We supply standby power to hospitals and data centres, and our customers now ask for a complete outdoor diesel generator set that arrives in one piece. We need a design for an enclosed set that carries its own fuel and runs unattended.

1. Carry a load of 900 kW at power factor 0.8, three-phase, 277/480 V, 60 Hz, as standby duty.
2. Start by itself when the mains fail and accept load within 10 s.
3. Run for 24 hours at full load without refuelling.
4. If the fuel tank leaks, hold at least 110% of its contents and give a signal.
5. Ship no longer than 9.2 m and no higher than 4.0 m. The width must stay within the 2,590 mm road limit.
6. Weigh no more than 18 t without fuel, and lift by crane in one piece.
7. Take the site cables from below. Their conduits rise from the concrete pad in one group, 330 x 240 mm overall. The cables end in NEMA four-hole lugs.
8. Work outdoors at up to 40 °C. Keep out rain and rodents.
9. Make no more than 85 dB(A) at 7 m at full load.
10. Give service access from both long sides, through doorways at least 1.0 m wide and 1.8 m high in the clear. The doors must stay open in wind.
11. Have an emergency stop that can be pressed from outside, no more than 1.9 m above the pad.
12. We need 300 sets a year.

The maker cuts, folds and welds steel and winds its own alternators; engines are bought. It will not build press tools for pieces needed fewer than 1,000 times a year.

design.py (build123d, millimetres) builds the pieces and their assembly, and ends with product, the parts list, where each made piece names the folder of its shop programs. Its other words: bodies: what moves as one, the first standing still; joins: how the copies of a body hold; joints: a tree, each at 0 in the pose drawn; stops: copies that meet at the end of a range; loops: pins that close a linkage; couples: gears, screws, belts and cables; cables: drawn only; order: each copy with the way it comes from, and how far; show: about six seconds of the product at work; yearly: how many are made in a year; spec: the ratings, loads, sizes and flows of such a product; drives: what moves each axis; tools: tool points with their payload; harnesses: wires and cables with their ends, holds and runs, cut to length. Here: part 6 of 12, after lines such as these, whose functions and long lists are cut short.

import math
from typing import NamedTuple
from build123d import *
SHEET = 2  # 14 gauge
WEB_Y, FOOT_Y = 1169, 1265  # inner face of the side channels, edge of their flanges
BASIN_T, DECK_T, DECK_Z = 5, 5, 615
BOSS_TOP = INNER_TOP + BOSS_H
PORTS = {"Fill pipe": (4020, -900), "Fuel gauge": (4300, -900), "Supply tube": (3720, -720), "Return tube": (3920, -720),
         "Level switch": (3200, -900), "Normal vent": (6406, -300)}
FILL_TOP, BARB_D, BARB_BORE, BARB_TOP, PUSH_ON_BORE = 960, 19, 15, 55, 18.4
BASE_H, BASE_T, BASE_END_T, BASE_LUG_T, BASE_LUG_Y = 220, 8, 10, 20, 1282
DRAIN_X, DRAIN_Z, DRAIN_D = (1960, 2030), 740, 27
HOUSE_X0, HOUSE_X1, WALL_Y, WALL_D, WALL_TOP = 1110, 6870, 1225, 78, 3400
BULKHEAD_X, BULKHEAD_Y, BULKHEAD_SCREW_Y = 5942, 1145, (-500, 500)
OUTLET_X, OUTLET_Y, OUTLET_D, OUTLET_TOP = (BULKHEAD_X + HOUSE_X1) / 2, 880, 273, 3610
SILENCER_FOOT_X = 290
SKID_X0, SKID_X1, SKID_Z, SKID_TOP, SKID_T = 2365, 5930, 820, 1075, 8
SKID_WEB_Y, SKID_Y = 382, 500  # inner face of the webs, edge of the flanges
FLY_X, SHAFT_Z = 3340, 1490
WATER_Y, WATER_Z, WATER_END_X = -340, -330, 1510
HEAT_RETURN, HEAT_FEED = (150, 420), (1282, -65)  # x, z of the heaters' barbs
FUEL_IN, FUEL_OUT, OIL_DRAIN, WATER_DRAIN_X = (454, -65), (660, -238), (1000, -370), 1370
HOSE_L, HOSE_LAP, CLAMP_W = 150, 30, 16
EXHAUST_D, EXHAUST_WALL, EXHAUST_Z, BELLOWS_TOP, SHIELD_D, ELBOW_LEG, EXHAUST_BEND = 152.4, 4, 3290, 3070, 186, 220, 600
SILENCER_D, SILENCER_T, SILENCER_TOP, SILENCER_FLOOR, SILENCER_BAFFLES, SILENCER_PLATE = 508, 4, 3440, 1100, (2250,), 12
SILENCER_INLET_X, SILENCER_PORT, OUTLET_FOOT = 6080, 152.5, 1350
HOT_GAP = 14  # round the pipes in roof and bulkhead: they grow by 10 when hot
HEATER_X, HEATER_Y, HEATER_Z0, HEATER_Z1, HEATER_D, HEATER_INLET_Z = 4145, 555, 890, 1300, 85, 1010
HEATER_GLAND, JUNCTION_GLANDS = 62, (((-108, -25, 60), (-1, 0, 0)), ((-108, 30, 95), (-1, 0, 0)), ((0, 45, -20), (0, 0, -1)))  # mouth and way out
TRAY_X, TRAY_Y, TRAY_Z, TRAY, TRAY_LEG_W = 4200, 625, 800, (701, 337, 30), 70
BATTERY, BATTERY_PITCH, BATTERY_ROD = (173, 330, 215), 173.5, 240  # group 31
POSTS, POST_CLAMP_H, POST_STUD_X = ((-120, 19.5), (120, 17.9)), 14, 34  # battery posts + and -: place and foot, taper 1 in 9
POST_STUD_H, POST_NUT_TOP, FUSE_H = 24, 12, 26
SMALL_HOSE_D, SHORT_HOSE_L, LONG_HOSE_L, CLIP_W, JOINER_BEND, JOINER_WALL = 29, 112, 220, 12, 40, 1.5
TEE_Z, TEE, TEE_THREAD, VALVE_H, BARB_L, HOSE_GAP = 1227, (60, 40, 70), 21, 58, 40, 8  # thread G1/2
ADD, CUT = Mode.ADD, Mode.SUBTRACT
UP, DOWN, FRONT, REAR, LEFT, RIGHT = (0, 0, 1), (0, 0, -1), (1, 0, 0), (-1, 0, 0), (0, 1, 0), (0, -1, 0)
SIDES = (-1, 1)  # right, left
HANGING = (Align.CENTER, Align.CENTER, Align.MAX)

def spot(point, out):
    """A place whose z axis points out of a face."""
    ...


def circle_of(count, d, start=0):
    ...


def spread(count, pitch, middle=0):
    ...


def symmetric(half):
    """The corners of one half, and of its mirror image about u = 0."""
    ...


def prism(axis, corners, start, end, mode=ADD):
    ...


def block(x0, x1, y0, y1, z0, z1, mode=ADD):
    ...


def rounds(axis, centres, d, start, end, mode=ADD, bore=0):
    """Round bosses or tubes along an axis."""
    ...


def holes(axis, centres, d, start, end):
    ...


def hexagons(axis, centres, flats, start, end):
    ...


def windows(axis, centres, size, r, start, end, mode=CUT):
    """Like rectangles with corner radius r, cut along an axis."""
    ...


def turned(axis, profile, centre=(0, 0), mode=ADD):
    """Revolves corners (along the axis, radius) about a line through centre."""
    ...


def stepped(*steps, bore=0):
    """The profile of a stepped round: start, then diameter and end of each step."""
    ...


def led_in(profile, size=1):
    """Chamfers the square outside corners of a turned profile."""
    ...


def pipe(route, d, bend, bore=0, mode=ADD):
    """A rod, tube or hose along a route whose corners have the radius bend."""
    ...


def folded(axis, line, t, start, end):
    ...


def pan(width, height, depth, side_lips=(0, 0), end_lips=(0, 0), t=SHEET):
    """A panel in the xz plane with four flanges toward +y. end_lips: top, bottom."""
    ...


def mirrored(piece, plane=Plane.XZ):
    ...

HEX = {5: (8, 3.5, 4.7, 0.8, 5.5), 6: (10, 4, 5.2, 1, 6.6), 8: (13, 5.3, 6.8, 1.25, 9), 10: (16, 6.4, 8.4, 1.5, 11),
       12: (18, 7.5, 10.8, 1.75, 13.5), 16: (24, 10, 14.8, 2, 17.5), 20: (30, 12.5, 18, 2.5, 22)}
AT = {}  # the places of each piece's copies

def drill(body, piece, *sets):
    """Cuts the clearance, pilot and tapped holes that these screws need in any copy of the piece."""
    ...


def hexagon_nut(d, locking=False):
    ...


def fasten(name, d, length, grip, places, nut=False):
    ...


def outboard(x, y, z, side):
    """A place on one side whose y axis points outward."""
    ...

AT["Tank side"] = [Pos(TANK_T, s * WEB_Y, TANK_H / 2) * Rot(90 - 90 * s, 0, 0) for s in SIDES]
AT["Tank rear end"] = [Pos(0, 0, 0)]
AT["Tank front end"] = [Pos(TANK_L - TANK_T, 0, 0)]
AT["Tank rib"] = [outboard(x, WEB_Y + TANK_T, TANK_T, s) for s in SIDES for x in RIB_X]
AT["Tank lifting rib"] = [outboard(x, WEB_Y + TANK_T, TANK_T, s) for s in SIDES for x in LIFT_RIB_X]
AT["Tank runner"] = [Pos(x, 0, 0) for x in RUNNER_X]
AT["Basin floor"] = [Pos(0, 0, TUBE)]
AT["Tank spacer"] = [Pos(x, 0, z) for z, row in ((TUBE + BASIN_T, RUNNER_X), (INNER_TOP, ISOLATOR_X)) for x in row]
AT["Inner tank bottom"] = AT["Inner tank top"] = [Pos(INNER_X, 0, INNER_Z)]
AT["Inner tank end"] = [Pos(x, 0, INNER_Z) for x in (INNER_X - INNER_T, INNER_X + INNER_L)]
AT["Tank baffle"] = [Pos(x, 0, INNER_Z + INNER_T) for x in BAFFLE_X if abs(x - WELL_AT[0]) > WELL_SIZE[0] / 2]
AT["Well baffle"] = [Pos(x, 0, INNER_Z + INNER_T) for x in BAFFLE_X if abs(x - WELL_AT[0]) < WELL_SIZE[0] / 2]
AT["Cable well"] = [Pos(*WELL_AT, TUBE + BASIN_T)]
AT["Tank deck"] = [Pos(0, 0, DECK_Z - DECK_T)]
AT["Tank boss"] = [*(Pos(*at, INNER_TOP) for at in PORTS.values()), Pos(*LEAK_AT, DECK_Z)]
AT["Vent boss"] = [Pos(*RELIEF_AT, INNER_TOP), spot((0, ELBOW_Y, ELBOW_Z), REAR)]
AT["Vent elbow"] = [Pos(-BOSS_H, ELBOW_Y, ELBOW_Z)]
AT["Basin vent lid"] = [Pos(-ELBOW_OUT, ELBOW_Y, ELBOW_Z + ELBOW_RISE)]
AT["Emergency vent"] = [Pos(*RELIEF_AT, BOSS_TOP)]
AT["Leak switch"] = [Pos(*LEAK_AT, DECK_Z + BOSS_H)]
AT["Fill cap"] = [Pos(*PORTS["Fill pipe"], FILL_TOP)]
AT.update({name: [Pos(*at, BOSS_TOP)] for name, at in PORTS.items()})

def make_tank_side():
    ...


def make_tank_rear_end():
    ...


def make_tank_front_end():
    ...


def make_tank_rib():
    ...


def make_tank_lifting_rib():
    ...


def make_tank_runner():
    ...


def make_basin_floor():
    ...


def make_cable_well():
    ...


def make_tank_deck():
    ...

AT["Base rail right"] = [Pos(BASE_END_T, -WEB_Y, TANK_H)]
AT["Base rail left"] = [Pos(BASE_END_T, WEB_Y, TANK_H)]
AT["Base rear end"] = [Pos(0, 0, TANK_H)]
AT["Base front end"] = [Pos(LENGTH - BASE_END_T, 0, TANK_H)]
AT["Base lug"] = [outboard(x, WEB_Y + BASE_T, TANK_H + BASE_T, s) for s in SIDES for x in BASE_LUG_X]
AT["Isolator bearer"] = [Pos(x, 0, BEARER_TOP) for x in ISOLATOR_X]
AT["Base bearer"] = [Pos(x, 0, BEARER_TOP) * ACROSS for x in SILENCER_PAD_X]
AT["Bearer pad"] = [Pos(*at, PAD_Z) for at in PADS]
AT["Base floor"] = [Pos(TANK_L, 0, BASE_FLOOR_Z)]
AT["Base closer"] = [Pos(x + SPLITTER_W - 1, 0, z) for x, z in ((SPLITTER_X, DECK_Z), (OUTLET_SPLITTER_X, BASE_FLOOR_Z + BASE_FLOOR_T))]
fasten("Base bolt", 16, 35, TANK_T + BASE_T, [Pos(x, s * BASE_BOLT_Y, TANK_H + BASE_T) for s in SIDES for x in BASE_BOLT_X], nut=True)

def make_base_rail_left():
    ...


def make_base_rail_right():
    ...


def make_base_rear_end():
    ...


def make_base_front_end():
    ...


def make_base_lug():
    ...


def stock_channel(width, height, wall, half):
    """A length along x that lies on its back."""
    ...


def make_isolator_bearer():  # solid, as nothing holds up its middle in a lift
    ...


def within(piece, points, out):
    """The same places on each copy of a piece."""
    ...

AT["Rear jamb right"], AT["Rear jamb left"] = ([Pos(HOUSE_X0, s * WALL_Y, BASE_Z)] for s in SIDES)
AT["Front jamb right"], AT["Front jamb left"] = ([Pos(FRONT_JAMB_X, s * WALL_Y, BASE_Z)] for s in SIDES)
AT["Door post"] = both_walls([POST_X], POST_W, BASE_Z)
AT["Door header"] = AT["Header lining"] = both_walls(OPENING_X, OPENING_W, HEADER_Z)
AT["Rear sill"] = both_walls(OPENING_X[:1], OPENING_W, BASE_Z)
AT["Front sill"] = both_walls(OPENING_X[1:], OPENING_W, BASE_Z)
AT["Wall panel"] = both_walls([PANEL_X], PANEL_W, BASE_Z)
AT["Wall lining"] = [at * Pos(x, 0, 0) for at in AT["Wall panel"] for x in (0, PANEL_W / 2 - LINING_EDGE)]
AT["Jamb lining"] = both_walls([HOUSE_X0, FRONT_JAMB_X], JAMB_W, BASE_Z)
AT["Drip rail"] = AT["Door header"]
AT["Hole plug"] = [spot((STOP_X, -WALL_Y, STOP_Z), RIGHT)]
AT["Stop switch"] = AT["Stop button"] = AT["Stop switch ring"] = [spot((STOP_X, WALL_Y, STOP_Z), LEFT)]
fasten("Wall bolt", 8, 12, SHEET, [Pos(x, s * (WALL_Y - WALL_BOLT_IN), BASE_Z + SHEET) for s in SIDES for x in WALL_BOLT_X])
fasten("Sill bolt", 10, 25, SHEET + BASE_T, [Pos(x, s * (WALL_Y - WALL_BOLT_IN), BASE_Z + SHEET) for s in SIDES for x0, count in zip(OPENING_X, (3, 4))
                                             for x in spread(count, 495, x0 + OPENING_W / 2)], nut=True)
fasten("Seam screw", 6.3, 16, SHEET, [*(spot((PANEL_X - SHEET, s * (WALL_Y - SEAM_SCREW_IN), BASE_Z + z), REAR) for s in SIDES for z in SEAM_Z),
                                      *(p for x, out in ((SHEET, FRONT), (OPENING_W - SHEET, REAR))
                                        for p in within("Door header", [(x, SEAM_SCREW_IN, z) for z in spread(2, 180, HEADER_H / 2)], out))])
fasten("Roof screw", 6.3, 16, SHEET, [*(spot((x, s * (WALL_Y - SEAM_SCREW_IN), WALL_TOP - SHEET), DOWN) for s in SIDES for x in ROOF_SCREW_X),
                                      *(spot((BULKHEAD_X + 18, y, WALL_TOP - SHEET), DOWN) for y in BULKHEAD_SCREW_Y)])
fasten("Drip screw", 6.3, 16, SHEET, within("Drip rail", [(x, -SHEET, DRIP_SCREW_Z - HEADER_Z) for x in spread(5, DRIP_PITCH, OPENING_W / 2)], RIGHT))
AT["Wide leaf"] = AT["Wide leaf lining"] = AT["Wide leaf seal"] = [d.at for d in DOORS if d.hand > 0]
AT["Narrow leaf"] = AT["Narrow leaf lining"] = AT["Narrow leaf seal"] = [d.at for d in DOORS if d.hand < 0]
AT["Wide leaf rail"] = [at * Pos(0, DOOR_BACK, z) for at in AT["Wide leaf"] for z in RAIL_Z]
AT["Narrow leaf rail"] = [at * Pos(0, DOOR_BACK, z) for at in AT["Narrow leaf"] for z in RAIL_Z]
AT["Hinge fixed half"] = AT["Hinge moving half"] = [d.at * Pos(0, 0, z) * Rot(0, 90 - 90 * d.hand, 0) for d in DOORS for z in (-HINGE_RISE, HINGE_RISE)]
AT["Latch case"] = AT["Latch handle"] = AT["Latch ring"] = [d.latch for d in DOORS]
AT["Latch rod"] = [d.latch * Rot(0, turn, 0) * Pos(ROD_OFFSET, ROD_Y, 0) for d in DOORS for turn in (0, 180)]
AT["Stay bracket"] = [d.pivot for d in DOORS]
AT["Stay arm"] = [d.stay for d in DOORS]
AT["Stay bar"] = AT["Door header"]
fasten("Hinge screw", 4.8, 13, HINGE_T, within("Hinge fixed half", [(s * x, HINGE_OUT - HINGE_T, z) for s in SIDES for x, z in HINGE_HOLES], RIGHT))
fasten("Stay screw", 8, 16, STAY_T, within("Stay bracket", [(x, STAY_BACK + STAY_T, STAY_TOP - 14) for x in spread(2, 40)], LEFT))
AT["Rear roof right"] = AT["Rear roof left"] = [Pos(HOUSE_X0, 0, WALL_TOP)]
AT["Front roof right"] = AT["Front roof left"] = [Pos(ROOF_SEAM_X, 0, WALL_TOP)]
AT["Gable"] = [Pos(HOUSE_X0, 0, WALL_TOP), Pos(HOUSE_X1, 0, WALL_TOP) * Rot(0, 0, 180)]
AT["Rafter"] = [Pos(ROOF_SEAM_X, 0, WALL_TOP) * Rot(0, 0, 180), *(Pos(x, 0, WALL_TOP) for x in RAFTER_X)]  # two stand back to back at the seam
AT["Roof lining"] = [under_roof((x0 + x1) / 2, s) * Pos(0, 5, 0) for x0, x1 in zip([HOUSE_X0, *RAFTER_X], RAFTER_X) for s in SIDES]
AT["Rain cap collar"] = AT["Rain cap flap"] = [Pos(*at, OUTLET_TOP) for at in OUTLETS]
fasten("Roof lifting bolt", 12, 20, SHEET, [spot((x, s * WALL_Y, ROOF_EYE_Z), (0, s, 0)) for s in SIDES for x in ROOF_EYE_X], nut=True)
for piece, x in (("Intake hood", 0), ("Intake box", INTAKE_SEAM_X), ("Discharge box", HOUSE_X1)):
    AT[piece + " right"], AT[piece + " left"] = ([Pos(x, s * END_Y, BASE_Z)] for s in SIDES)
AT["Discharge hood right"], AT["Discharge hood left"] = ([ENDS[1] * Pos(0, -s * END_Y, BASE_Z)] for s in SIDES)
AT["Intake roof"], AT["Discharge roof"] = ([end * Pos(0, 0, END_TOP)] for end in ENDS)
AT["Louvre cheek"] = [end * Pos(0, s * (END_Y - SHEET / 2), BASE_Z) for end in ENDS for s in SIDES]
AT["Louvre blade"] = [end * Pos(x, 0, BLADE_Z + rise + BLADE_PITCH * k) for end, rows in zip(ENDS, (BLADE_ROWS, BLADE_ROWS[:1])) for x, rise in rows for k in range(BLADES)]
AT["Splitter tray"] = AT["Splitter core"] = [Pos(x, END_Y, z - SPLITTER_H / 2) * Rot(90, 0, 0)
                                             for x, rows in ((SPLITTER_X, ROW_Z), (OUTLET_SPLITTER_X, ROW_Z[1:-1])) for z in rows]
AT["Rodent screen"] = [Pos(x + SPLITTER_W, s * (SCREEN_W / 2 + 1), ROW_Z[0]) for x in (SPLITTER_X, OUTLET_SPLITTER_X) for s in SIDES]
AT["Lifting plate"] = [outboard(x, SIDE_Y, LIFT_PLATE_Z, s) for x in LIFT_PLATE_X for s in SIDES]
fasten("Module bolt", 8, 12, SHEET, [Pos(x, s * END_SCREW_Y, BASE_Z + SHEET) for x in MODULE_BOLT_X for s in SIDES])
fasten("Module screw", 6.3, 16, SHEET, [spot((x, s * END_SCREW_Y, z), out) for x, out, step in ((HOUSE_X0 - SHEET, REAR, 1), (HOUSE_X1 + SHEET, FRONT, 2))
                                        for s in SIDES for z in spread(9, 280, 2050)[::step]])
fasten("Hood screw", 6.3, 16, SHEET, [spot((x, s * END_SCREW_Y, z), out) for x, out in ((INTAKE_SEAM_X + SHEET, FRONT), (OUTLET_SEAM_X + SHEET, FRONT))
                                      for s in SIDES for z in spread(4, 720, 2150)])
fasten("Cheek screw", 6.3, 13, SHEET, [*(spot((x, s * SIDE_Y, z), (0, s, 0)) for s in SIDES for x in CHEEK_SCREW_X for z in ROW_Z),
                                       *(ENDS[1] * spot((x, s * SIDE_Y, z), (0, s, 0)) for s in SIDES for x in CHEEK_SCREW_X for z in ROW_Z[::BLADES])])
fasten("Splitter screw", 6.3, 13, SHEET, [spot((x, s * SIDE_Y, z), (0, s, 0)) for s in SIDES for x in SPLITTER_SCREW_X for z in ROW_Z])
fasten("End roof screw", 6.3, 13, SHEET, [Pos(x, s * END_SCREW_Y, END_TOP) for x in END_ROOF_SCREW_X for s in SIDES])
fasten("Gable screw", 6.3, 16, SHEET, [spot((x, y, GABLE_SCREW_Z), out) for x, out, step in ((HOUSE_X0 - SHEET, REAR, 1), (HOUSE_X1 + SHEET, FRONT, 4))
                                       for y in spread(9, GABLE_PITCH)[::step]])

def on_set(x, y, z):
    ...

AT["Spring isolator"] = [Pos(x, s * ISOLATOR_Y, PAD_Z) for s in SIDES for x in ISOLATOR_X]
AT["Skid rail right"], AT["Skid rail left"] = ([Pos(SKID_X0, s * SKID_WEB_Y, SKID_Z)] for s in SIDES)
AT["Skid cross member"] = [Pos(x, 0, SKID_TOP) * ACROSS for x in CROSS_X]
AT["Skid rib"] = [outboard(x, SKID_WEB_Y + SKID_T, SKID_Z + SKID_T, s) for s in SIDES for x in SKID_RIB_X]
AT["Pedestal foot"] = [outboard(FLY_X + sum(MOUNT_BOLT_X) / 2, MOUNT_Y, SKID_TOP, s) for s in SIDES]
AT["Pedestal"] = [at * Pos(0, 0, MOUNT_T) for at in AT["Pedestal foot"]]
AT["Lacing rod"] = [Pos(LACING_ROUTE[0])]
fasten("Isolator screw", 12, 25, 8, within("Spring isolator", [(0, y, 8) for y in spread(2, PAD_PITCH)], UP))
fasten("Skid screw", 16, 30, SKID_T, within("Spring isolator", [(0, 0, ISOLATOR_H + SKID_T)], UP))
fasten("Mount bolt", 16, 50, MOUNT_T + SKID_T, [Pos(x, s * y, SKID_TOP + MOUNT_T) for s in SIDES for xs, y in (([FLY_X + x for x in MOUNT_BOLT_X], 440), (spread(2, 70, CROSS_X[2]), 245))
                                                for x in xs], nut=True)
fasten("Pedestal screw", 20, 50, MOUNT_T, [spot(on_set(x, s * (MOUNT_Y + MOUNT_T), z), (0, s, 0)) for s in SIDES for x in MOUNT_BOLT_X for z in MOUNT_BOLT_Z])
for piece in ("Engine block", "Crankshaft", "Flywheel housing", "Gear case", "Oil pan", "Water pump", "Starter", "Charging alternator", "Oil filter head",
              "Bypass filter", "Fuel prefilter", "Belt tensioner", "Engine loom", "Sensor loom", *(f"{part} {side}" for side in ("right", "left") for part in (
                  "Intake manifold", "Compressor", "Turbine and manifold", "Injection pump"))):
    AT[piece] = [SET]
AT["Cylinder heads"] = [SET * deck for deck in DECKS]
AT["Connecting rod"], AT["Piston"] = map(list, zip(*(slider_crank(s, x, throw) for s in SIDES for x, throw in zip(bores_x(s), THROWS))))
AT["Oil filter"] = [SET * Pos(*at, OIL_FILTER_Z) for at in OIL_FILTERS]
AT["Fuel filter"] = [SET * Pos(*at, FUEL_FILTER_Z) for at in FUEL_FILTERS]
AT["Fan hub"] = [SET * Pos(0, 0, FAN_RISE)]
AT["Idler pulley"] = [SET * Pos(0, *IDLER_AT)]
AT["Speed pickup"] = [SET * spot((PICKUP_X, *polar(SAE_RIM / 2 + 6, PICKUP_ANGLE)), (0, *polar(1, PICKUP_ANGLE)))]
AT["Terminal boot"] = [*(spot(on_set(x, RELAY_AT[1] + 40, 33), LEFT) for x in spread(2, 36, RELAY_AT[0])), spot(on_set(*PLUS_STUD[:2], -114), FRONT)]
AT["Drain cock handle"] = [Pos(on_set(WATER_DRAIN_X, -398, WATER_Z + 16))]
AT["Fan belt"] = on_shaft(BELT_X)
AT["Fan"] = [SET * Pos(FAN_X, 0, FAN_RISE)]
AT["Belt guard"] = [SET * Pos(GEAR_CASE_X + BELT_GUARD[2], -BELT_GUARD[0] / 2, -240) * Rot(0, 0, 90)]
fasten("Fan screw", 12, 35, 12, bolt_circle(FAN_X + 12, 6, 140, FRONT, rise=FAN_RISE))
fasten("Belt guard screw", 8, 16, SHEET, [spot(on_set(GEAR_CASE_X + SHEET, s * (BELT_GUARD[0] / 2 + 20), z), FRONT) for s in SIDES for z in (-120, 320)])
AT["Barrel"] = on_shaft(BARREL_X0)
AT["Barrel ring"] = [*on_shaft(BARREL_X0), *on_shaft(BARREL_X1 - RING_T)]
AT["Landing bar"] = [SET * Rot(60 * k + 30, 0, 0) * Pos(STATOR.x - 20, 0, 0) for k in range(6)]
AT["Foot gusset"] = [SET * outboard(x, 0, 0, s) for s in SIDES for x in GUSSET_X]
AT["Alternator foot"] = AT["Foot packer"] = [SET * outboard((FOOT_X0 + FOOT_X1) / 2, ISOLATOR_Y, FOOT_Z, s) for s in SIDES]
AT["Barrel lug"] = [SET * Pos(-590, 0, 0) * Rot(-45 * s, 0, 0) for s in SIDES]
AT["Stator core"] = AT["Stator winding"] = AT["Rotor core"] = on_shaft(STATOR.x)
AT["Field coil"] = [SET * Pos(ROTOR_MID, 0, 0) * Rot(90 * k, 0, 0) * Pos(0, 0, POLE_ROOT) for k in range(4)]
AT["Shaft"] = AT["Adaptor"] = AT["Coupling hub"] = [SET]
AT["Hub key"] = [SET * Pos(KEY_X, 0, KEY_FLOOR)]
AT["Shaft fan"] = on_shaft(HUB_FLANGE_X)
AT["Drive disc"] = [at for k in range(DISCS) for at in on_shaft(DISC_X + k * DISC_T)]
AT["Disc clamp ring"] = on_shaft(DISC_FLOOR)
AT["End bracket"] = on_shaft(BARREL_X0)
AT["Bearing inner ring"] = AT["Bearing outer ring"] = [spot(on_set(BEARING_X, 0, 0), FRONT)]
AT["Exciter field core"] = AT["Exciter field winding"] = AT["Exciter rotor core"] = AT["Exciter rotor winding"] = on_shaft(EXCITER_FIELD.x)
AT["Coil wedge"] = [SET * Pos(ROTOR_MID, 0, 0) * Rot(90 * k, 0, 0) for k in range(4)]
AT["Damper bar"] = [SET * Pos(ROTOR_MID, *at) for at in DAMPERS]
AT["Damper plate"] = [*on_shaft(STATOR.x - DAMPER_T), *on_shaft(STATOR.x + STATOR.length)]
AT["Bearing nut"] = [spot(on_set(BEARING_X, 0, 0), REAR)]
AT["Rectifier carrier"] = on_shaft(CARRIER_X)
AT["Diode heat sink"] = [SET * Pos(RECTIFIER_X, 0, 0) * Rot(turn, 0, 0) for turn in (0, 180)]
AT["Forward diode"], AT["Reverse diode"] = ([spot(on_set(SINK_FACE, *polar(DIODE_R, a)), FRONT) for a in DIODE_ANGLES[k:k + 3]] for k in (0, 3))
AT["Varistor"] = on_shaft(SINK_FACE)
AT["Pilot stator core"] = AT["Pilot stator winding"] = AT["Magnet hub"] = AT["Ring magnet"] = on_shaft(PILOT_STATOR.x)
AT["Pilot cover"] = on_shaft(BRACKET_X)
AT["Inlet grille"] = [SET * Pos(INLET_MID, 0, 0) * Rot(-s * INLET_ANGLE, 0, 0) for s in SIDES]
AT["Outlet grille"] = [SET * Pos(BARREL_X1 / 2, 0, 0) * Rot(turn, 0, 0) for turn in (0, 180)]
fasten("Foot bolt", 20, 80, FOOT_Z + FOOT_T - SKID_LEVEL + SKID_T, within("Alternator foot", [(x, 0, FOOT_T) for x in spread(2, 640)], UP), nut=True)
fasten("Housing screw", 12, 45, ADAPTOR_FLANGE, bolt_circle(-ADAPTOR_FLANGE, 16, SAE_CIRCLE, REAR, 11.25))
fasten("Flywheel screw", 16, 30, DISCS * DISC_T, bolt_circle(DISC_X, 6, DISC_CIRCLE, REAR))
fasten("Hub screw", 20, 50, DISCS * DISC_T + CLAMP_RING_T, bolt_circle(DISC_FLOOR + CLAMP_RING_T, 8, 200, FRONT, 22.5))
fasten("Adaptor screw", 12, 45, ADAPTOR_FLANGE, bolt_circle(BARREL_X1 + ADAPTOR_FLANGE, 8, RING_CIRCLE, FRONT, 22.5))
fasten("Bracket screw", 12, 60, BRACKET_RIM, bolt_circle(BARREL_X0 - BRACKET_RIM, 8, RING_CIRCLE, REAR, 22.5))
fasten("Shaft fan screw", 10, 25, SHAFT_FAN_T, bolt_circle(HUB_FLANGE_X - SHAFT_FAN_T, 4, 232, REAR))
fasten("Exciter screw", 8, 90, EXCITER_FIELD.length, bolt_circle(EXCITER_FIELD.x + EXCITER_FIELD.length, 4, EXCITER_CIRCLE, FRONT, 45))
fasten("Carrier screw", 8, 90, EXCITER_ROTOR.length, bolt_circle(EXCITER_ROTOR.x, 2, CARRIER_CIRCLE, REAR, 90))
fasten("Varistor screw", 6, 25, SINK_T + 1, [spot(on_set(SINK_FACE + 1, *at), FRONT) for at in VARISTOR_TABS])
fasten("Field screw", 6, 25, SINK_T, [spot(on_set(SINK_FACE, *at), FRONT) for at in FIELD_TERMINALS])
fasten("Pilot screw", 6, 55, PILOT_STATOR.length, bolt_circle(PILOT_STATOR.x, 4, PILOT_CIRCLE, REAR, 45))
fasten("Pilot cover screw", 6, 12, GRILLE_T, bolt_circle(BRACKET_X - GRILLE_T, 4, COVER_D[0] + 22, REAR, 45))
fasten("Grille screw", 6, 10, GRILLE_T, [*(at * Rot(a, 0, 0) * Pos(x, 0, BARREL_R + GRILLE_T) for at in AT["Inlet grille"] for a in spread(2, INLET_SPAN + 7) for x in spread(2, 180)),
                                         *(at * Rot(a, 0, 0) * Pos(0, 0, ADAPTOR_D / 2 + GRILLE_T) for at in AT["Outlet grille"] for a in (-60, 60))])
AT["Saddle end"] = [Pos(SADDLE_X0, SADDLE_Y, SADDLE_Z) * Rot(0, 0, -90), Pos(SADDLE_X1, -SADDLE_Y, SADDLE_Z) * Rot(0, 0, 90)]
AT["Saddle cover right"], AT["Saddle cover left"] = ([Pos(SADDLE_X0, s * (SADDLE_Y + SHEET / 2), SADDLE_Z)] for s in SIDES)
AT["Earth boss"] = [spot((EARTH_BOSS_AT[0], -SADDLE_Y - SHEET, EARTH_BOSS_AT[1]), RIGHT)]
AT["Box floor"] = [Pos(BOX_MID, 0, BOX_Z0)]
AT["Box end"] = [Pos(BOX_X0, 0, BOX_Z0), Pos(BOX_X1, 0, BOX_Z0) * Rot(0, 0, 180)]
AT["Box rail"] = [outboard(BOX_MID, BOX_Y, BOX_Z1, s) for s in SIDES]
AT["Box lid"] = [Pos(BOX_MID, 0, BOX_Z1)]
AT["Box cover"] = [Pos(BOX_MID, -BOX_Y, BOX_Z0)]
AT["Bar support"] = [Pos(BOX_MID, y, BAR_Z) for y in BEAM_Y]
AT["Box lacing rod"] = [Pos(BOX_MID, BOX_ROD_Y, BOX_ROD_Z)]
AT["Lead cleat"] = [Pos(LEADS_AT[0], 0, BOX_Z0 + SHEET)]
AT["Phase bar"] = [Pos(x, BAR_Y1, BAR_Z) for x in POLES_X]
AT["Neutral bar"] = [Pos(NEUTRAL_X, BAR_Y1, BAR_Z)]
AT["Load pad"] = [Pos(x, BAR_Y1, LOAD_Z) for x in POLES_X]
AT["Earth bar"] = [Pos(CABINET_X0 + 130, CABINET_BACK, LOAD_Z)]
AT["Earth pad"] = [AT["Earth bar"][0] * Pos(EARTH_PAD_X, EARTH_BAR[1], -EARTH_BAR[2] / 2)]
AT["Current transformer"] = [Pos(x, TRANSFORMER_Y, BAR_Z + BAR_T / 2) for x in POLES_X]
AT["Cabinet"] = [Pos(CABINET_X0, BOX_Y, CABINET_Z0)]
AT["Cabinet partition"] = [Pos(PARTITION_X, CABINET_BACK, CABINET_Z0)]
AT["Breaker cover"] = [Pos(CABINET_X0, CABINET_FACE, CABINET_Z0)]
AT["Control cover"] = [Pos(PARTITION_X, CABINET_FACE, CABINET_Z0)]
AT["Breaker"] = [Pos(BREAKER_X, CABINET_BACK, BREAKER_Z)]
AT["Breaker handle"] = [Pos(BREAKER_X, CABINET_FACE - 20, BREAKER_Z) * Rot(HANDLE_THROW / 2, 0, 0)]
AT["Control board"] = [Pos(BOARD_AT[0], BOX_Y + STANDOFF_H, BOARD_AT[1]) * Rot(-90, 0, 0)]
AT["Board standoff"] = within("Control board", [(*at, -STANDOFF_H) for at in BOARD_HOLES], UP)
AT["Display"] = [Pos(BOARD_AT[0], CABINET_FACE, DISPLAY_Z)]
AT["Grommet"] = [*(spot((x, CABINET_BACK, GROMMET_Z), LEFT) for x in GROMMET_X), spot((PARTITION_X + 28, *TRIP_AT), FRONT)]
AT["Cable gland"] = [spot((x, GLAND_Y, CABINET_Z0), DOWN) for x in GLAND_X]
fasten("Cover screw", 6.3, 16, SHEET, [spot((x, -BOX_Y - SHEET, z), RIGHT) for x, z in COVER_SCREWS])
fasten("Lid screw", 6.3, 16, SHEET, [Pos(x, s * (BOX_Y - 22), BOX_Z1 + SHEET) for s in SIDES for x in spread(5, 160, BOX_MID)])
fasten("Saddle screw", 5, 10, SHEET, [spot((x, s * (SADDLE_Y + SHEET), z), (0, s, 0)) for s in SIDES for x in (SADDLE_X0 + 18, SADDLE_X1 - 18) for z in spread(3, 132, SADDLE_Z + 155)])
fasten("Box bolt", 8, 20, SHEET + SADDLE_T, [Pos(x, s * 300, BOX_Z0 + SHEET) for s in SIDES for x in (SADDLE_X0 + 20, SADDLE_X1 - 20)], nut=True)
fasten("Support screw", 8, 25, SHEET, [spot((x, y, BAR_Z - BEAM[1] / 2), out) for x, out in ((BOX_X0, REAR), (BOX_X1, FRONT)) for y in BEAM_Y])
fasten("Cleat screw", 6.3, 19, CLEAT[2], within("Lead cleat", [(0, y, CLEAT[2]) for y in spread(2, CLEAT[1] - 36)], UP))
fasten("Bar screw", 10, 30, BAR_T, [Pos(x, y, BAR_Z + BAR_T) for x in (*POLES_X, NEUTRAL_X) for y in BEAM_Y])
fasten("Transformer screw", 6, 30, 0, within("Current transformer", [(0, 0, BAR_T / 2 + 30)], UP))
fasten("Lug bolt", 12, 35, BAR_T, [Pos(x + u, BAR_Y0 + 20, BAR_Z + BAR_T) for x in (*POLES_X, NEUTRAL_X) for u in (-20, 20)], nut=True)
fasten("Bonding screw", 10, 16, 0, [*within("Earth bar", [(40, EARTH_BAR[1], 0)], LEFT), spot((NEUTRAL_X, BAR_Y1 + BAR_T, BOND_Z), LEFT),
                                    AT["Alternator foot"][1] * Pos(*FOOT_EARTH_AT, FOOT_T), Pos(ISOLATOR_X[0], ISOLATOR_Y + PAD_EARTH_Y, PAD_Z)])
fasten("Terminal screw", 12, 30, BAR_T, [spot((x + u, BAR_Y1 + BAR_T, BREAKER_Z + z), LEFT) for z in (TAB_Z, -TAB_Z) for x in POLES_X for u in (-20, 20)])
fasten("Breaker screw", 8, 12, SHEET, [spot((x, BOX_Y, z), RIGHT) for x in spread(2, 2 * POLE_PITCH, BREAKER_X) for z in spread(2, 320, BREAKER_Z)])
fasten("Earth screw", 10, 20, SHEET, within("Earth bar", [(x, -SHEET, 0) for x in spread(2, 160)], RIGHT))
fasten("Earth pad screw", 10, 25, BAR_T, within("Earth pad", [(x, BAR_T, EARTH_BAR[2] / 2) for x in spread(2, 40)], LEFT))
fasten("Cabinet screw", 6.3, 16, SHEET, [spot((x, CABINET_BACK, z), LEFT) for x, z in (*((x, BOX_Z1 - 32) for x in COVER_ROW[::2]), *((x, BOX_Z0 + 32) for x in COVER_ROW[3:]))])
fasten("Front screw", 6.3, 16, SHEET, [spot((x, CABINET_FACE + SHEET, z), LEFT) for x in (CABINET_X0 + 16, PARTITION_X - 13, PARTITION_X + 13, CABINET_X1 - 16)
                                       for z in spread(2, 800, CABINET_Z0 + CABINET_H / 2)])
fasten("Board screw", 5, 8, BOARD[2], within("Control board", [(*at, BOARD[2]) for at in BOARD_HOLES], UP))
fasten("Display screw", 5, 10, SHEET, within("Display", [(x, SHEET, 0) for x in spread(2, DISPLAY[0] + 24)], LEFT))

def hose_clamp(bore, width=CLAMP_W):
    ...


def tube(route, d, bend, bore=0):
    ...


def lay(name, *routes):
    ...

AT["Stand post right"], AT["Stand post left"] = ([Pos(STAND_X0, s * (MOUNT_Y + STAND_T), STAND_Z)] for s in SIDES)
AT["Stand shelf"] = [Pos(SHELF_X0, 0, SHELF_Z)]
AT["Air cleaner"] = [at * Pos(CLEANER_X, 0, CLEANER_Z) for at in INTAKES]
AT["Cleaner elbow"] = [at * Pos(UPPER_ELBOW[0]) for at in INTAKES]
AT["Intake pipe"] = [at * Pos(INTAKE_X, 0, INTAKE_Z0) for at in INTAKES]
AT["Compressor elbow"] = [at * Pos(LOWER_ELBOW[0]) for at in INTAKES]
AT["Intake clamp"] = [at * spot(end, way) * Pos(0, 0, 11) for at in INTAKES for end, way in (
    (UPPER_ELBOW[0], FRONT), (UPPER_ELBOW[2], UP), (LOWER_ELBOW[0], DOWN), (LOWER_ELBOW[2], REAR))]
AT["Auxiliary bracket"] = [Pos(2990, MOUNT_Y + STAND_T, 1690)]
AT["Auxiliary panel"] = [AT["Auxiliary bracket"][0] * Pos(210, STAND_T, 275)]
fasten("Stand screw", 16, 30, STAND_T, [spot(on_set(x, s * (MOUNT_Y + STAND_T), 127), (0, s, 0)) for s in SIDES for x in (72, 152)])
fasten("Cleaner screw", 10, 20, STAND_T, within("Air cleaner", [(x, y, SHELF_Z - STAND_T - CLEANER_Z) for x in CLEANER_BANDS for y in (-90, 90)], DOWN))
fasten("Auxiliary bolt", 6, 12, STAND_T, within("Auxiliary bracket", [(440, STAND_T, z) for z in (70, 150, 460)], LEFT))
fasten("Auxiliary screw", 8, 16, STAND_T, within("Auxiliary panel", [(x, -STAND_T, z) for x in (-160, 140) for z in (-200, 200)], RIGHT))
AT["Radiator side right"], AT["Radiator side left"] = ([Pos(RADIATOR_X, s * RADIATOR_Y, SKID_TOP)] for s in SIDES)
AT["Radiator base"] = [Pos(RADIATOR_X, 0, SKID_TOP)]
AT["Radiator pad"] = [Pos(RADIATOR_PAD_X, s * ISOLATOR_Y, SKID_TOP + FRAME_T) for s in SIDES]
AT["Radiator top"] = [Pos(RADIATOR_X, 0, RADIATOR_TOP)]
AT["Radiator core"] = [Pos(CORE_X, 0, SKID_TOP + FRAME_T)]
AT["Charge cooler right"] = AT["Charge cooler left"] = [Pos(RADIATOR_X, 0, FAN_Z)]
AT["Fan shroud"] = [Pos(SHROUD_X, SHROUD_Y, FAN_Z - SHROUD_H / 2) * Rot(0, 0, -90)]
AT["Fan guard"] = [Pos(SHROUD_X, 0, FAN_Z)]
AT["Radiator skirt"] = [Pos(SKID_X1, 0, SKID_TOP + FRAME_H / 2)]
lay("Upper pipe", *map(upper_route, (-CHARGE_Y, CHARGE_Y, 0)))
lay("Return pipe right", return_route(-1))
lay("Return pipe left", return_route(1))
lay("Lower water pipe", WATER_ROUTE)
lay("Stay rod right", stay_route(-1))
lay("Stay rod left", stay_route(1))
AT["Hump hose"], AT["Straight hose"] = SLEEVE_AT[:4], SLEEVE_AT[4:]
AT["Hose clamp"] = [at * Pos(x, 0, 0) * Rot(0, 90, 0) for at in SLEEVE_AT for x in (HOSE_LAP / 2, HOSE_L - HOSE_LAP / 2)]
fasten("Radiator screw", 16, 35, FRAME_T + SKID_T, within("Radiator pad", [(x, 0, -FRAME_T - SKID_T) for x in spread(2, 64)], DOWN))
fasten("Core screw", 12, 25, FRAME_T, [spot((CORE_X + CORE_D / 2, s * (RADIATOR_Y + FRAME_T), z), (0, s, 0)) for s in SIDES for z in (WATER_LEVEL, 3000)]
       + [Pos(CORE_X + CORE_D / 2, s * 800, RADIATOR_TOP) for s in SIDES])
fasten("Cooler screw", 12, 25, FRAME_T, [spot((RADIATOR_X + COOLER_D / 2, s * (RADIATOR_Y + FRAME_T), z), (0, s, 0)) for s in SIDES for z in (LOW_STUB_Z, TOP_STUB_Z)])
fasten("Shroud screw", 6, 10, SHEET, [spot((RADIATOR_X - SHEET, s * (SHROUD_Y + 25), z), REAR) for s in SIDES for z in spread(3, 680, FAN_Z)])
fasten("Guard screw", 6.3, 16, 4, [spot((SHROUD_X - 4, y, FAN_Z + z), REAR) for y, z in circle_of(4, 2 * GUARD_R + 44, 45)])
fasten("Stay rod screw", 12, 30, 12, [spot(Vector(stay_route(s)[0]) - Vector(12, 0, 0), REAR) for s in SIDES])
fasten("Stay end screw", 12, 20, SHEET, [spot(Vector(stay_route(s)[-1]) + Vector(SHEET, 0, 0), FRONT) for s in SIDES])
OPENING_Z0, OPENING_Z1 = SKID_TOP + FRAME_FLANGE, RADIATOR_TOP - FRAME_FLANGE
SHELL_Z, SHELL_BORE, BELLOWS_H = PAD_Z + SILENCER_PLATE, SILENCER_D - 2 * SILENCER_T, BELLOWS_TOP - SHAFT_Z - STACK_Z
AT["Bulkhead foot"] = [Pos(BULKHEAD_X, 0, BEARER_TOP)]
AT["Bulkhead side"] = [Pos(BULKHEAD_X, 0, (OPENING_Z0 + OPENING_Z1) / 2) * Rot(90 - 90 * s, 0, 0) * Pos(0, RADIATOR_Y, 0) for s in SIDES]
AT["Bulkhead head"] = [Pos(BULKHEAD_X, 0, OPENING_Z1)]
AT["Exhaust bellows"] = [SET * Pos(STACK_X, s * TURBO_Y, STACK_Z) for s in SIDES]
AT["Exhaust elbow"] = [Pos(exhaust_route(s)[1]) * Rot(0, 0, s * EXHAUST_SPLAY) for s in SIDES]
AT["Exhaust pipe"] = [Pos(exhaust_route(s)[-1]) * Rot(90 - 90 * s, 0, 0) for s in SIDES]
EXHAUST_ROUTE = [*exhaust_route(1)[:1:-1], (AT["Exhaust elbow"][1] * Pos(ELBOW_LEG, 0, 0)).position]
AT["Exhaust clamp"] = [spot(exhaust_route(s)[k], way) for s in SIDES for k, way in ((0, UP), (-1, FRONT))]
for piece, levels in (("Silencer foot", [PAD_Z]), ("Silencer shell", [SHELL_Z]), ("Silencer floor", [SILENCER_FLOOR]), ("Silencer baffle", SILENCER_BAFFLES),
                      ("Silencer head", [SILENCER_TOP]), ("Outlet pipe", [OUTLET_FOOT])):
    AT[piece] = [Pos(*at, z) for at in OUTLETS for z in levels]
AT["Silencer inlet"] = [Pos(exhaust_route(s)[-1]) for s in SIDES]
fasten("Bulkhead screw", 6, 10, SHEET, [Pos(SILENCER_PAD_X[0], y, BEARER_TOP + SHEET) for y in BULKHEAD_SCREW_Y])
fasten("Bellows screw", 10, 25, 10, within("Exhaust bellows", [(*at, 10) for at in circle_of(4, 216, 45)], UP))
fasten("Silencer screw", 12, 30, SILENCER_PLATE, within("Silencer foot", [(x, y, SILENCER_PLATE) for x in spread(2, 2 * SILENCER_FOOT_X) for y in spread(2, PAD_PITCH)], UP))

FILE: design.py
def make_bulkhead_head():
    high = WALL_TOP - OPENING_Z1
    with BuildPart() as head:
        folded("y", [(30, high), (0, high), (0, 0)], SHEET, -BULKHEAD_Y, BULKHEAD_Y)
        holes("x", [(s * OUTLET_Y, EXHAUST_Z - OPENING_Z1) for s in SIDES], EXHAUST_D + 2 * HOT_GAP, 0, SHEET)
        drill(head, "Bulkhead head", "Roof screw")
    return head.part


def make_exhaust_bellows():  # perforation of the heat shield
    r, shield, rows = EXHAUST_D / 2, SHIELD_D / 2 - SHEET, spread(14, 28, BELLOWS_H / 2 + 10)
    with BuildPart() as sleeve:
        rounds("z", [(0, 0)], SHIELD_D, 25, BELLOWS_H - 35, bore=2 * shield)
        with Locations(*[Rot(0, 0, 20 * k + 10 * row + 5) * Pos(shield, 0, z) * Rot(0, 90, 0) for row, z in enumerate(rows) for k in range(18)]):
            Box(10, 10, 10, mode=CUT)
    with BuildPart() as bellows:
        folds = [corner for z in spread(12, 30, BELLOWS_H / 2) for corner in ((z - 10, r), (z, r + 10), (z + 10, r))]
        turned("z", [(0, r - 3), (0, 120), (10, 120), (10, r), (55, r), (55, shield), (65, shield), (65, r), *folds, (BELLOWS_H, r), (BELLOWS_H, r - 3),
                     *((z, radius - 3) for z, radius in reversed(folds))])
        add(sleeve.part)
        drill(bellows, "Exhaust bellows", "Bellows screw")
    return bellows.part


def make_exhaust_elbow():
    with BuildPart() as elbow:
        pipe([(0, 0, BELLOWS_TOP - EXHAUST_Z), (0, 0, 0), (ELBOW_LEG, 0, 0)], EXHAUST_D, 180, EXHAUST_D - 2 * EXHAUST_WALL)
    return elbow.part


def make_exhaust_pipe():
    return tube(EXHAUST_ROUTE, EXHAUST_D, EXHAUST_BEND, EXHAUST_D - 2 * EXHAUST_WALL)


def make_exhaust_clamp():
    return hose_clamp(EXHAUST_D, 44)


def make_silencer_foot():
    with BuildPart() as foot:
        windows("z", [(0, 0)], (2 * SILENCER_FOOT_X + 70, SILENCER_D + 20), 60, 0, SILENCER_PLATE, ADD)
        holes("z", [(0, 0)], SILENCER_D - 100, 0, SILENCER_PLATE)
        drill(foot, "Silencer foot", "Silencer screw")
    return foot.part


def make_silencer_shell():
    with BuildPart() as shell:
        rounds("z", [(0, 0)], SILENCER_D, 0, SILENCER_TOP - SHELL_Z, bore=SHELL_BORE)
        holes("x", [(0, EXHAUST_Z - SHELL_Z)], SILENCER_PORT, -SILENCER_D, 0)
    return shell.part


def make_silencer_floor():
    with BuildPart() as floor:
        rounds("z", [(0, 0)], SHELL_BORE, 0, SILENCER_T, bore=8)  # rain drain
    return floor.part


def make_silencer_baffle():
    with BuildPart() as baffle:
        rounds("z", [(0, 0)], SHELL_BORE - 5, 0, SILENCER_T, bore=OUTLET_D)
        holes("z", circle_of(12, 385), 70, 0, SILENCER_T)
    return baffle.part


def make_silencer_head():
    with BuildPart() as head:
        rounds("z", [(0, 0)], SILENCER_D, 0, SILENCER_T, bore=OUTLET_D)
    return head.part


def make_outlet_pipe():
    with BuildPart() as outlet:
        rounds("z", [(0, 0)], OUTLET_D, 0, OUTLET_TOP - OUTLET_FOOT, bore=OUTLET_D - 2 * EXHAUST_WALL)
    return outlet.part


def make_silencer_inlet():
    with BuildPart() as inlet:
        rounds("x", [(0, 0)], EXHAUST_D, 0, OUTLET_X - SILENCER_D / 2 + 30 - SILENCER_INLET_X, bore=EXHAUST_D - 2 * EXHAUST_WALL)
    return inlet.part


# ================================================================ heaters, hoses and batteries

def barb_end(at, y):
    return on_set(at[0], y, at[1])


def riser_route(side):
    """From a heater's top to the back of its bank."""
    corners = ((HEATER_X, HEATER_Z1 + HOSE_GAP + SHORT_HOSE_L - HOSE_LAP), (HEATER_X, 1450), (3590, 1710))
    return [*((x, side * HEATER_Y, z) for x, z in corners), barb_end(HEAT_RETURN, side * 535), barb_end(HEAT_RETURN, side * 260)]


def along_riser(side, distance):
    corner, ahead = map(Vector, riser_route(side)[1:3])
    return corner + (ahead - corner).normalized() * distance


TEE_X, INLET_HOSE_X = FLY_X + HEAT_FEED[0], HEATER_X + 83
DOWN_HOSE_Z, CROSS_HOSE_X, VALVE_Z = TEE_Z - TEE[2] / 2 - HOSE_GAP, TEE_X + TEE[0] / 2 + HOSE_GAP, TEE_Z + TEE[2] / 2
FEED_END_X = INLET_HOSE_X + SHORT_HOSE_L - HOSE_LAP
FEED_ROUTE = [(x, -HEATER_Y, z) for x, z in ((TEE_X, DOWN_HOSE_Z - SHORT_HOSE_L + HOSE_LAP), (TEE_X, HEATER_INLET_Z), (FEED_END_X, HEATER_INLET_Z))]
CROSSOVER_ROUTE = [(CROSS_HOSE_X + LONG_HOSE_L - HOSE_LAP, -HEATER_Y, TEE_Z), (5000, -HEATER_Y, TEE_Z), (5000, 250, TEE_Z), (4700, 465, 1205),
                   (FEED_END_X + 80, HEATER_Y, HEATER_INLET_Z), (FEED_END_X, HEATER_Y, HEATER_INLET_Z)]
DRAIN_COIL = [(4590, -610, 1040), (4590, -620, 705), (3990, -635, 705), (3990, -650, 1075), (4530, -690, 1075), (4530, -790, DRAIN_Z), (3850, -840, DRAIN_Z)]
HOSES = {  # route, outside, bend radii
    **{f"Heater hose {word}": ([along_riser(s, 30), *riser_route(s)[2:]], 45, [knee, 36]) for s, word, knee in ((-1, "right", 120), (1, "left", 450))},
    "Heater feed hose": ([barb_end(HEAT_FEED, -450), barb_end(HEAT_FEED, -HEATER_Y), (TEE_X, -HEATER_Y, VALVE_Z + VALVE_H + HOSE_GAP)], SMALL_HOSE_D, 60),
    "Fuel supply hose": ([barb_end(FUEL_IN, -410), barb_end(FUEL_IN, -530), (*PORTS["Supply tube"], 900), (*PORTS["Supply tube"], BOSS_TOP + 22)], SMALL_HOSE_D, 90),
    "Fuel return hose": ([barb_end(FUEL_OUT, -340), barb_end(FUEL_OUT, -540), (*PORTS["Return tube"], 1050), (*PORTS["Return tube"], BOSS_TOP + 22)], SMALL_HOSE_D, 120),
    "Oil drain hose": ([barb_end(OIL_DRAIN, -260), barb_end(OIL_DRAIN, -610), *DRAIN_COIL, (3450, -975, DRAIN_Z), (DRAIN_X[0], -975, DRAIN_Z), (DRAIN_X[0], 15 - WEB_Y, DRAIN_Z)],
                       SMALL_HOSE_D, [90, 160, 160, 160, 160, 160, 160, 160, 160, 120]),
    "Coolant drain hose": ([barb_end((WATER_DRAIN_X, WATER_Z), -415), barb_end((WATER_DRAIN_X, WATER_Z), -620), (4420, -1030, DRAIN_Z), (DRAIN_X[1], -1030, DRAIN_Z),
                            (DRAIN_X[1], 15 - WEB_Y, DRAIN_Z)], SMALL_HOSE_D, 90),
}
for name, (route, _, _) in HOSES.items():
    lay(name, route)
JOINER_ROUTE = [*riser_route(1)[:2], along_riser(1, 65)]
TRAY_MID = (TRAY_X + TRAY[0] / 2, TRAY_Y + TRAY[1] / 2)
BATTERY_TOP = TRAY_Z + 3 + BATTERY[2]
AT["Drain fitting"] = [spot((x, -WEB_Y - BASE_T, DRAIN_Z), RIGHT) for x in DRAIN_X]
AT["Heater bracket"] = [outboard(HEATER_X, SKID_Y, SKID_TOP, s) for s in SIDES]
AT["Coolant heater right"], AT["Coolant heater left"] = ([Pos(HEATER_X, s * HEATER_Y, HEATER_Z0)] for s in SIDES)
AT["Heater tee"], AT["Heater valve"] = ([Pos(TEE_X, -HEATER_Y, z)] for z in (TEE_Z, VALVE_Z))
AT["Short hose"] = [*(Pos(HEATER_X, s * HEATER_Y, HEATER_Z1 + HOSE_GAP) for s in SIDES), *(spot((INLET_HOSE_X, s * HEATER_Y, HEATER_INLET_Z), FRONT) for s in SIDES),
                    spot((TEE_X, -HEATER_Y, DOWN_HOSE_Z), DOWN)]
AT["Long hose"] = [spot((CROSS_HOSE_X, -HEATER_Y, TEE_Z), FRONT)]
AT["Hose clip"] = [at * Pos(0, 0, z) * Rot(0, 0, -90) for name, length in (("Short hose", SHORT_HOSE_L), ("Long hose", LONG_HOSE_L)) for at in AT[name]
                   for z in (CLIP_W, length - CLIP_W)]
lay("Heater feed pipe", FEED_ROUTE)
lay("Heater crossover pipe", CROSSOVER_ROUTE)
lay("Hose joiner", *map(riser_route, SIDES))
AT["Junction box"] = [Pos(4900, 485, SKID_TOP)]
AT["Battery tray"] = [Pos(TRAY_X, TRAY_Y + TRAY[1], TRAY_Z) * Rot(90, 0, 0)]
AT["Tray leg"] = [Pos(x, TRAY_MID[1], DECK_Z) * Rot(0, 0, turn) for x, turn in zip(spread(2, TRAY[0] + 60 - 2 * TRAY_LEG_W, TRAY_MID[0]), (180, 0))]
AT["Battery"] = [Pos(x, TRAY_MID[1], TRAY_Z + 3) * Rot(0, 0, 180 * k) for k, x in enumerate(spread(4, BATTERY_PITCH, TRAY_MID[0]))]
AT["Plus clamp"], AT["Minus clamp"] = ([Pos((at * Pos(0, y, BATTERY[2] + 2)).position) for at in AT["Battery"]] for y, _ in POSTS)
AT["Charging clamp"] = [AT["Plus clamp"].pop(2)]
AT["Charger fuse"] = [AT["Charging clamp"][0] * Pos(POST_STUD_X, 0, POST_CLAMP_H + POST_NUT_TOP)]
AT["Battery clamp bar"] = [Pos(*TRAY_MID, BATTERY_TOP)]
BATTERY_RODS = [(x, 0) for x in spread(2, TRAY[0] + 30)]
AT["Battery rod"] = within("Battery clamp bar", [(*at, 3) for at in BATTERY_RODS], UP)
AT["Battery nut"] = within("Battery clamp bar", [(*at, -BATTERY[2] - 6) for at in BATTERY_RODS], DOWN)
fasten("Heater bracket screw", 8, 16, 4, within("Heater bracket", [(x, -60, 4) for x in spread(2, 90)], UP))
fasten("Heater screw", 8, 16, 4, within("Heater bracket", [(0, -4, z) for z in (60, 130)], RIGHT))
fasten("Junction box screw", 8, 20, SKID_T, within("Junction box", [(x, -25, -SKID_T) for x in spread(2, 120)], DOWN))


def hose(name):
    route, outside, bend = HOSES[name]
    return tube(route, outside, bend, PUSH_ON_BORE)


def make_heater_hose_right():
    return hose("Heater hose right")

def make_heater_hose_left():
    return hose("Heater hose left")


def make_heater_feed_hose():
    return hose("Heater feed hose")


def make_fuel_supply_hose():
    return hose("Fuel supply hose")


def make_fuel_return_hose():
    return hose("Fuel return hose")


def make_oil_drain_hose():
    return hose("Oil drain hose")


def make_coolant_drain_hose():
    return hose("Coolant drain hose")


def cut_hose(length):
    with BuildPart() as piece:
        rounds("z", [(0, 0)], SMALL_HOSE_D, 0, length, bore=BARB_D)
    return piece.part


def make_short_hose():
    return cut_hose(SHORT_HOSE_L)


def make_long_hose():
    return cut_hose(LONG_HOSE_L)


def make_hose_clip():
    worm = [(SMALL_HOSE_D / 2 + 4.3, 0)]
    with BuildPart() as clip:
        rounds("z", [(0, 0)], SMALL_HOSE_D + 1.4, -CLIP_W / 2, CLIP_W / 2, bore=SMALL_HOSE_D)
        rounds("x", worm, 8, -7, 7)
        hexagons("x", worm, 7, 7, 12)
    return clip.part


def make_heater_tee():
    wide, _, high = TEE
    with BuildPart() as tee:
        Box(*TEE)
        rounds("z", [(0, 0)], BARB_D, -high / 2 - BARB_L, 0)
        rounds("x", [(0, 0)], BARB_D, 0, wide / 2 + BARB_L)
        hexagons("x", [(0, 0)], 22, -wide / 2 - 20, 0)  # plug
        holes("z", [(0, 0)], BARB_BORE, -high, high)
        holes("x", [(0, 0)], BARB_D - 5, 0, wide / 2 + BARB_L)
        holes("z", [(0, 0)], TEE_THREAD, high / 2 - 18, high)
    return tee.part


def make_heater_valve():
    with BuildPart() as valve:
        turned("z", stepped(-12, TEE_THREAD, 0, 26, VALVE_H, BARB_D, VALVE_H + BARB_L))
        for z in (0, VALVE_H - 14):
            hexagons("z", [(0, 0)], 27, z, z + 14)
        Hole(BARB_BORE / 2)
    return valve.part


def heater_pipe(route):
    return tube(route, BARB_D, JOINER_BEND, BARB_D - 2 * JOINER_WALL)


def make_heater_feed_pipe():
    return heater_pipe(FEED_ROUTE)


def make_heater_crossover_pipe():
    return heater_pipe(CROSSOVER_ROUTE)


def make_hose_joiner():
    return heater_pipe(JOINER_ROUTE)


def make_drain_fitting():
    with BuildPart() as fitting:
        turned("z", stepped(-50, BARB_D, -14, DRAIN_D, 0))
        hexagons("z", [(0, 0)], 36, 0, 22)
        hexagons("z", [(0, 0)], 19, 22, 36)  # plug
        holes("z", [(0, 0)], BARB_BORE, -50, 12)
    return fitting.part


def make_heater_bracket():
    with BuildPart() as bracket:
        folded("x", [(-90, 0), (0, 0), (0, 160)], 4, -75, 75)
        drill(bracket, "Heater bracket", "Heater bracket screw", "Heater screw")
    return bracket.part


def make_coolant_heater_left():
    high, band = HEATER_Z1 - HEATER_Z0, HEATER_D / 2 + 7
    with BuildPart() as heater:
        turned("z", stepped(0, HEATER_D + 4, 50, HEATER_D, high - 10, HEATER_D + 4, high, BARB_D, high + BARB_L))
        block(-20, 20, SKID_Y - HEATER_Y, 0, SKID_TOP + 40 - HEATER_Z0, SKID_TOP + 150 - HEATER_Z0)
        turned("x", stepped(0, 30, 60, BARB_D, INLET_HOSE_X - HEATER_X - HOSE_GAP + BARB_L), (0, HEATER_INLET_Z - HEATER_Z0))
        prism("z", symmetric([(band, SKID_Y - HEATER_Y), (band, band, band - 1)]), 279, 287)
        holes("x", [(0, HEATER_INLET_Z - HEATER_Z0)], BARB_BORE, 0, 150)
        holes("z", [(0, 0)], BARB_D - 3, 60, high + BARB_L)
        hexagons("x", [(0, 25)], 27, 0, HEATER_GLAND)
        drill(heater, "Coolant heater left", "Heater screw")
    return heater.part


def make_coolant_heater_right():
    return mirrored(make_coolant_heater_left())


def make_junction_box():
    with BuildPart() as box:
        windows("y", [(0, 75)], (175, 150), 5, -75, 75, ADD)
        with Locations(*(spot(*gland) for gland in JUNCTION_GLANDS)):
            Cylinder(16, 30, align=HANGING)
        drill(box, "Junction box", "Junction box screw")
    return box.part


def make_battery_tray():
    with BuildPart() as tray:
        pan(*TRAY, t=3)
        windows("y", [(TRAY[0] / 2, TRAY[1] / 2)], (TRAY[0] - 90, TRAY[1] - 80), 10, 0, 3)
    return tray.part


def make_tray_leg():
    high = TRAY_Z - DECK_Z
    with BuildPart() as leg:
        folded("y", [(TRAY_LEG_W, high), (0, high), (0, 0), (TRAY_LEG_W / 2, 0)], 3, 5 - TRAY[1] / 2, TRAY[1] / 2 - 5)
        holes("z", [(TRAY_LEG_W - 15, 0)], HEX[8][4], high - 3, high)
    return leg.part


def make_battery():
    high = BATTERY[2]
    with BuildPart() as battery:
        windows("z", [(0, 0)], BATTERY[:2], 8, 0, high, ADD)
        fillet(battery.edges().group_by(Axis.Z)[0], 5)
        for y, d in POSTS:
            turned("z", [(high, 0), (high, d / 2), (high + 17, (d - 17 / 9) / 2), (high + 17, 0)], (0, y))
    return battery.part


def post_clamp(d, stud_h=18):
    studs = [(x, 0) for x in spread(2, 2 * POST_STUD_X)]
    with BuildPart() as clamp:
        windows("z", [(0, 0)], (2 * POST_STUD_X + 26, 28), 12, 0, POST_CLAMP_H, ADD)
        block(-9, 9, 0, 30, 0, POST_CLAMP_H)
        block(-1, 1, 0, 30, 0, POST_CLAMP_H, CUT)
        hexagons("x", [(22, POST_CLAMP_H / 2)], 10, -14, 14)  # pinch bolt
        rounds("z", studs, 10, POST_CLAMP_H, POST_CLAMP_H + stud_h)
        hexagons("z", studs, 16, POST_CLAMP_H + 4, POST_CLAMP_H + POST_NUT_TOP)
        turned("z", [(0, 0), (0, (d - 2 / 9) / 2), (POST_CLAMP_H, (d - (POST_CLAMP_H + 2) / 9) / 2), (POST_CLAMP_H, 0)], mode=CUT)
    return clamp.part


def make_plus_clamp():
    return post_clamp(POSTS[0][1])


def make_minus_clamp():
    return post_clamp(POSTS[1][1])


def make_charging_clamp():
    return post_clamp(POSTS[0][1], POST_STUD_H)


def make_charger_fuse():
    with BuildPart() as fuse:
        turned("z", led_in(stepped(0, 22, FUSE_H, 6, FUSE_H + 10), 0.5))
        hexagons("z", [(0, 0)], HEX[6][0], FUSE_H + 2, FUSE_H + 7)
        holes("z", [(0, 0)], 10, 0, POST_STUD_H - POST_NUT_TOP + 3)  # M10
    return fuse.part


def make_battery_clamp_bar():
    with BuildPart() as bar:
        stock_channel(40, 20, 3, TRAY[0] / 2 + 35)
        holes("z", BATTERY_RODS, HEX[8][4], 0, 3)
    return bar.part


def make_battery_rod():
    with BuildPart() as rod:
        hexagons("z", [(0, 0)], HEX[8][0], 0, HEX[8][1])
        Cylinder(4, BATTERY_ROD, align=HANGING)
    return rod.part


def make_battery_nut():
    return hexagon_nut(8, locking=True)


# ================================================================ assembly

def placed(name, piece):
    return [at * piece for at in AT[name]]


if __name__ == "__main__":
    assembly = Compound(children=[
        *placed("Tank side", make_tank_side()),  # Tank side
        *placed("Tank rear end", make_tank_rear_end()),  # Tank rear end
        *placed("Tank front end", make_tank_front_end()),  # Tank front end
        *placed("Tank rib", make_tank_rib()),  # Tank rib
        *placed("Tank lifting rib", make_tank_lifting_rib()),  # Tank lifting rib
        *placed("Tank runner", make_tank_runner()),  # Tank runner
        *placed("Basin floor", make_basin_floor()),  # Basin floor
        *placed("Tank deck", make_tank_deck()),  # Tank deck
        *placed("Cable well", make_cable_well()),  # Cable well
        *placed("Base rail right", make_base_rail_right()),  # Base rail right
        *placed("Base rail left", make_base_rail_left()),  # Base rail left
        *placed("Base rear end", make_base_rear_end()),  # Base rear end
        *placed("Base front end", make_base_front_end()),  # Base front end
        *placed("Base lug", make_base_lug()),  # Base lug
        *placed("Isolator bearer", make_isolator_bearer()),  # Isolator bearer
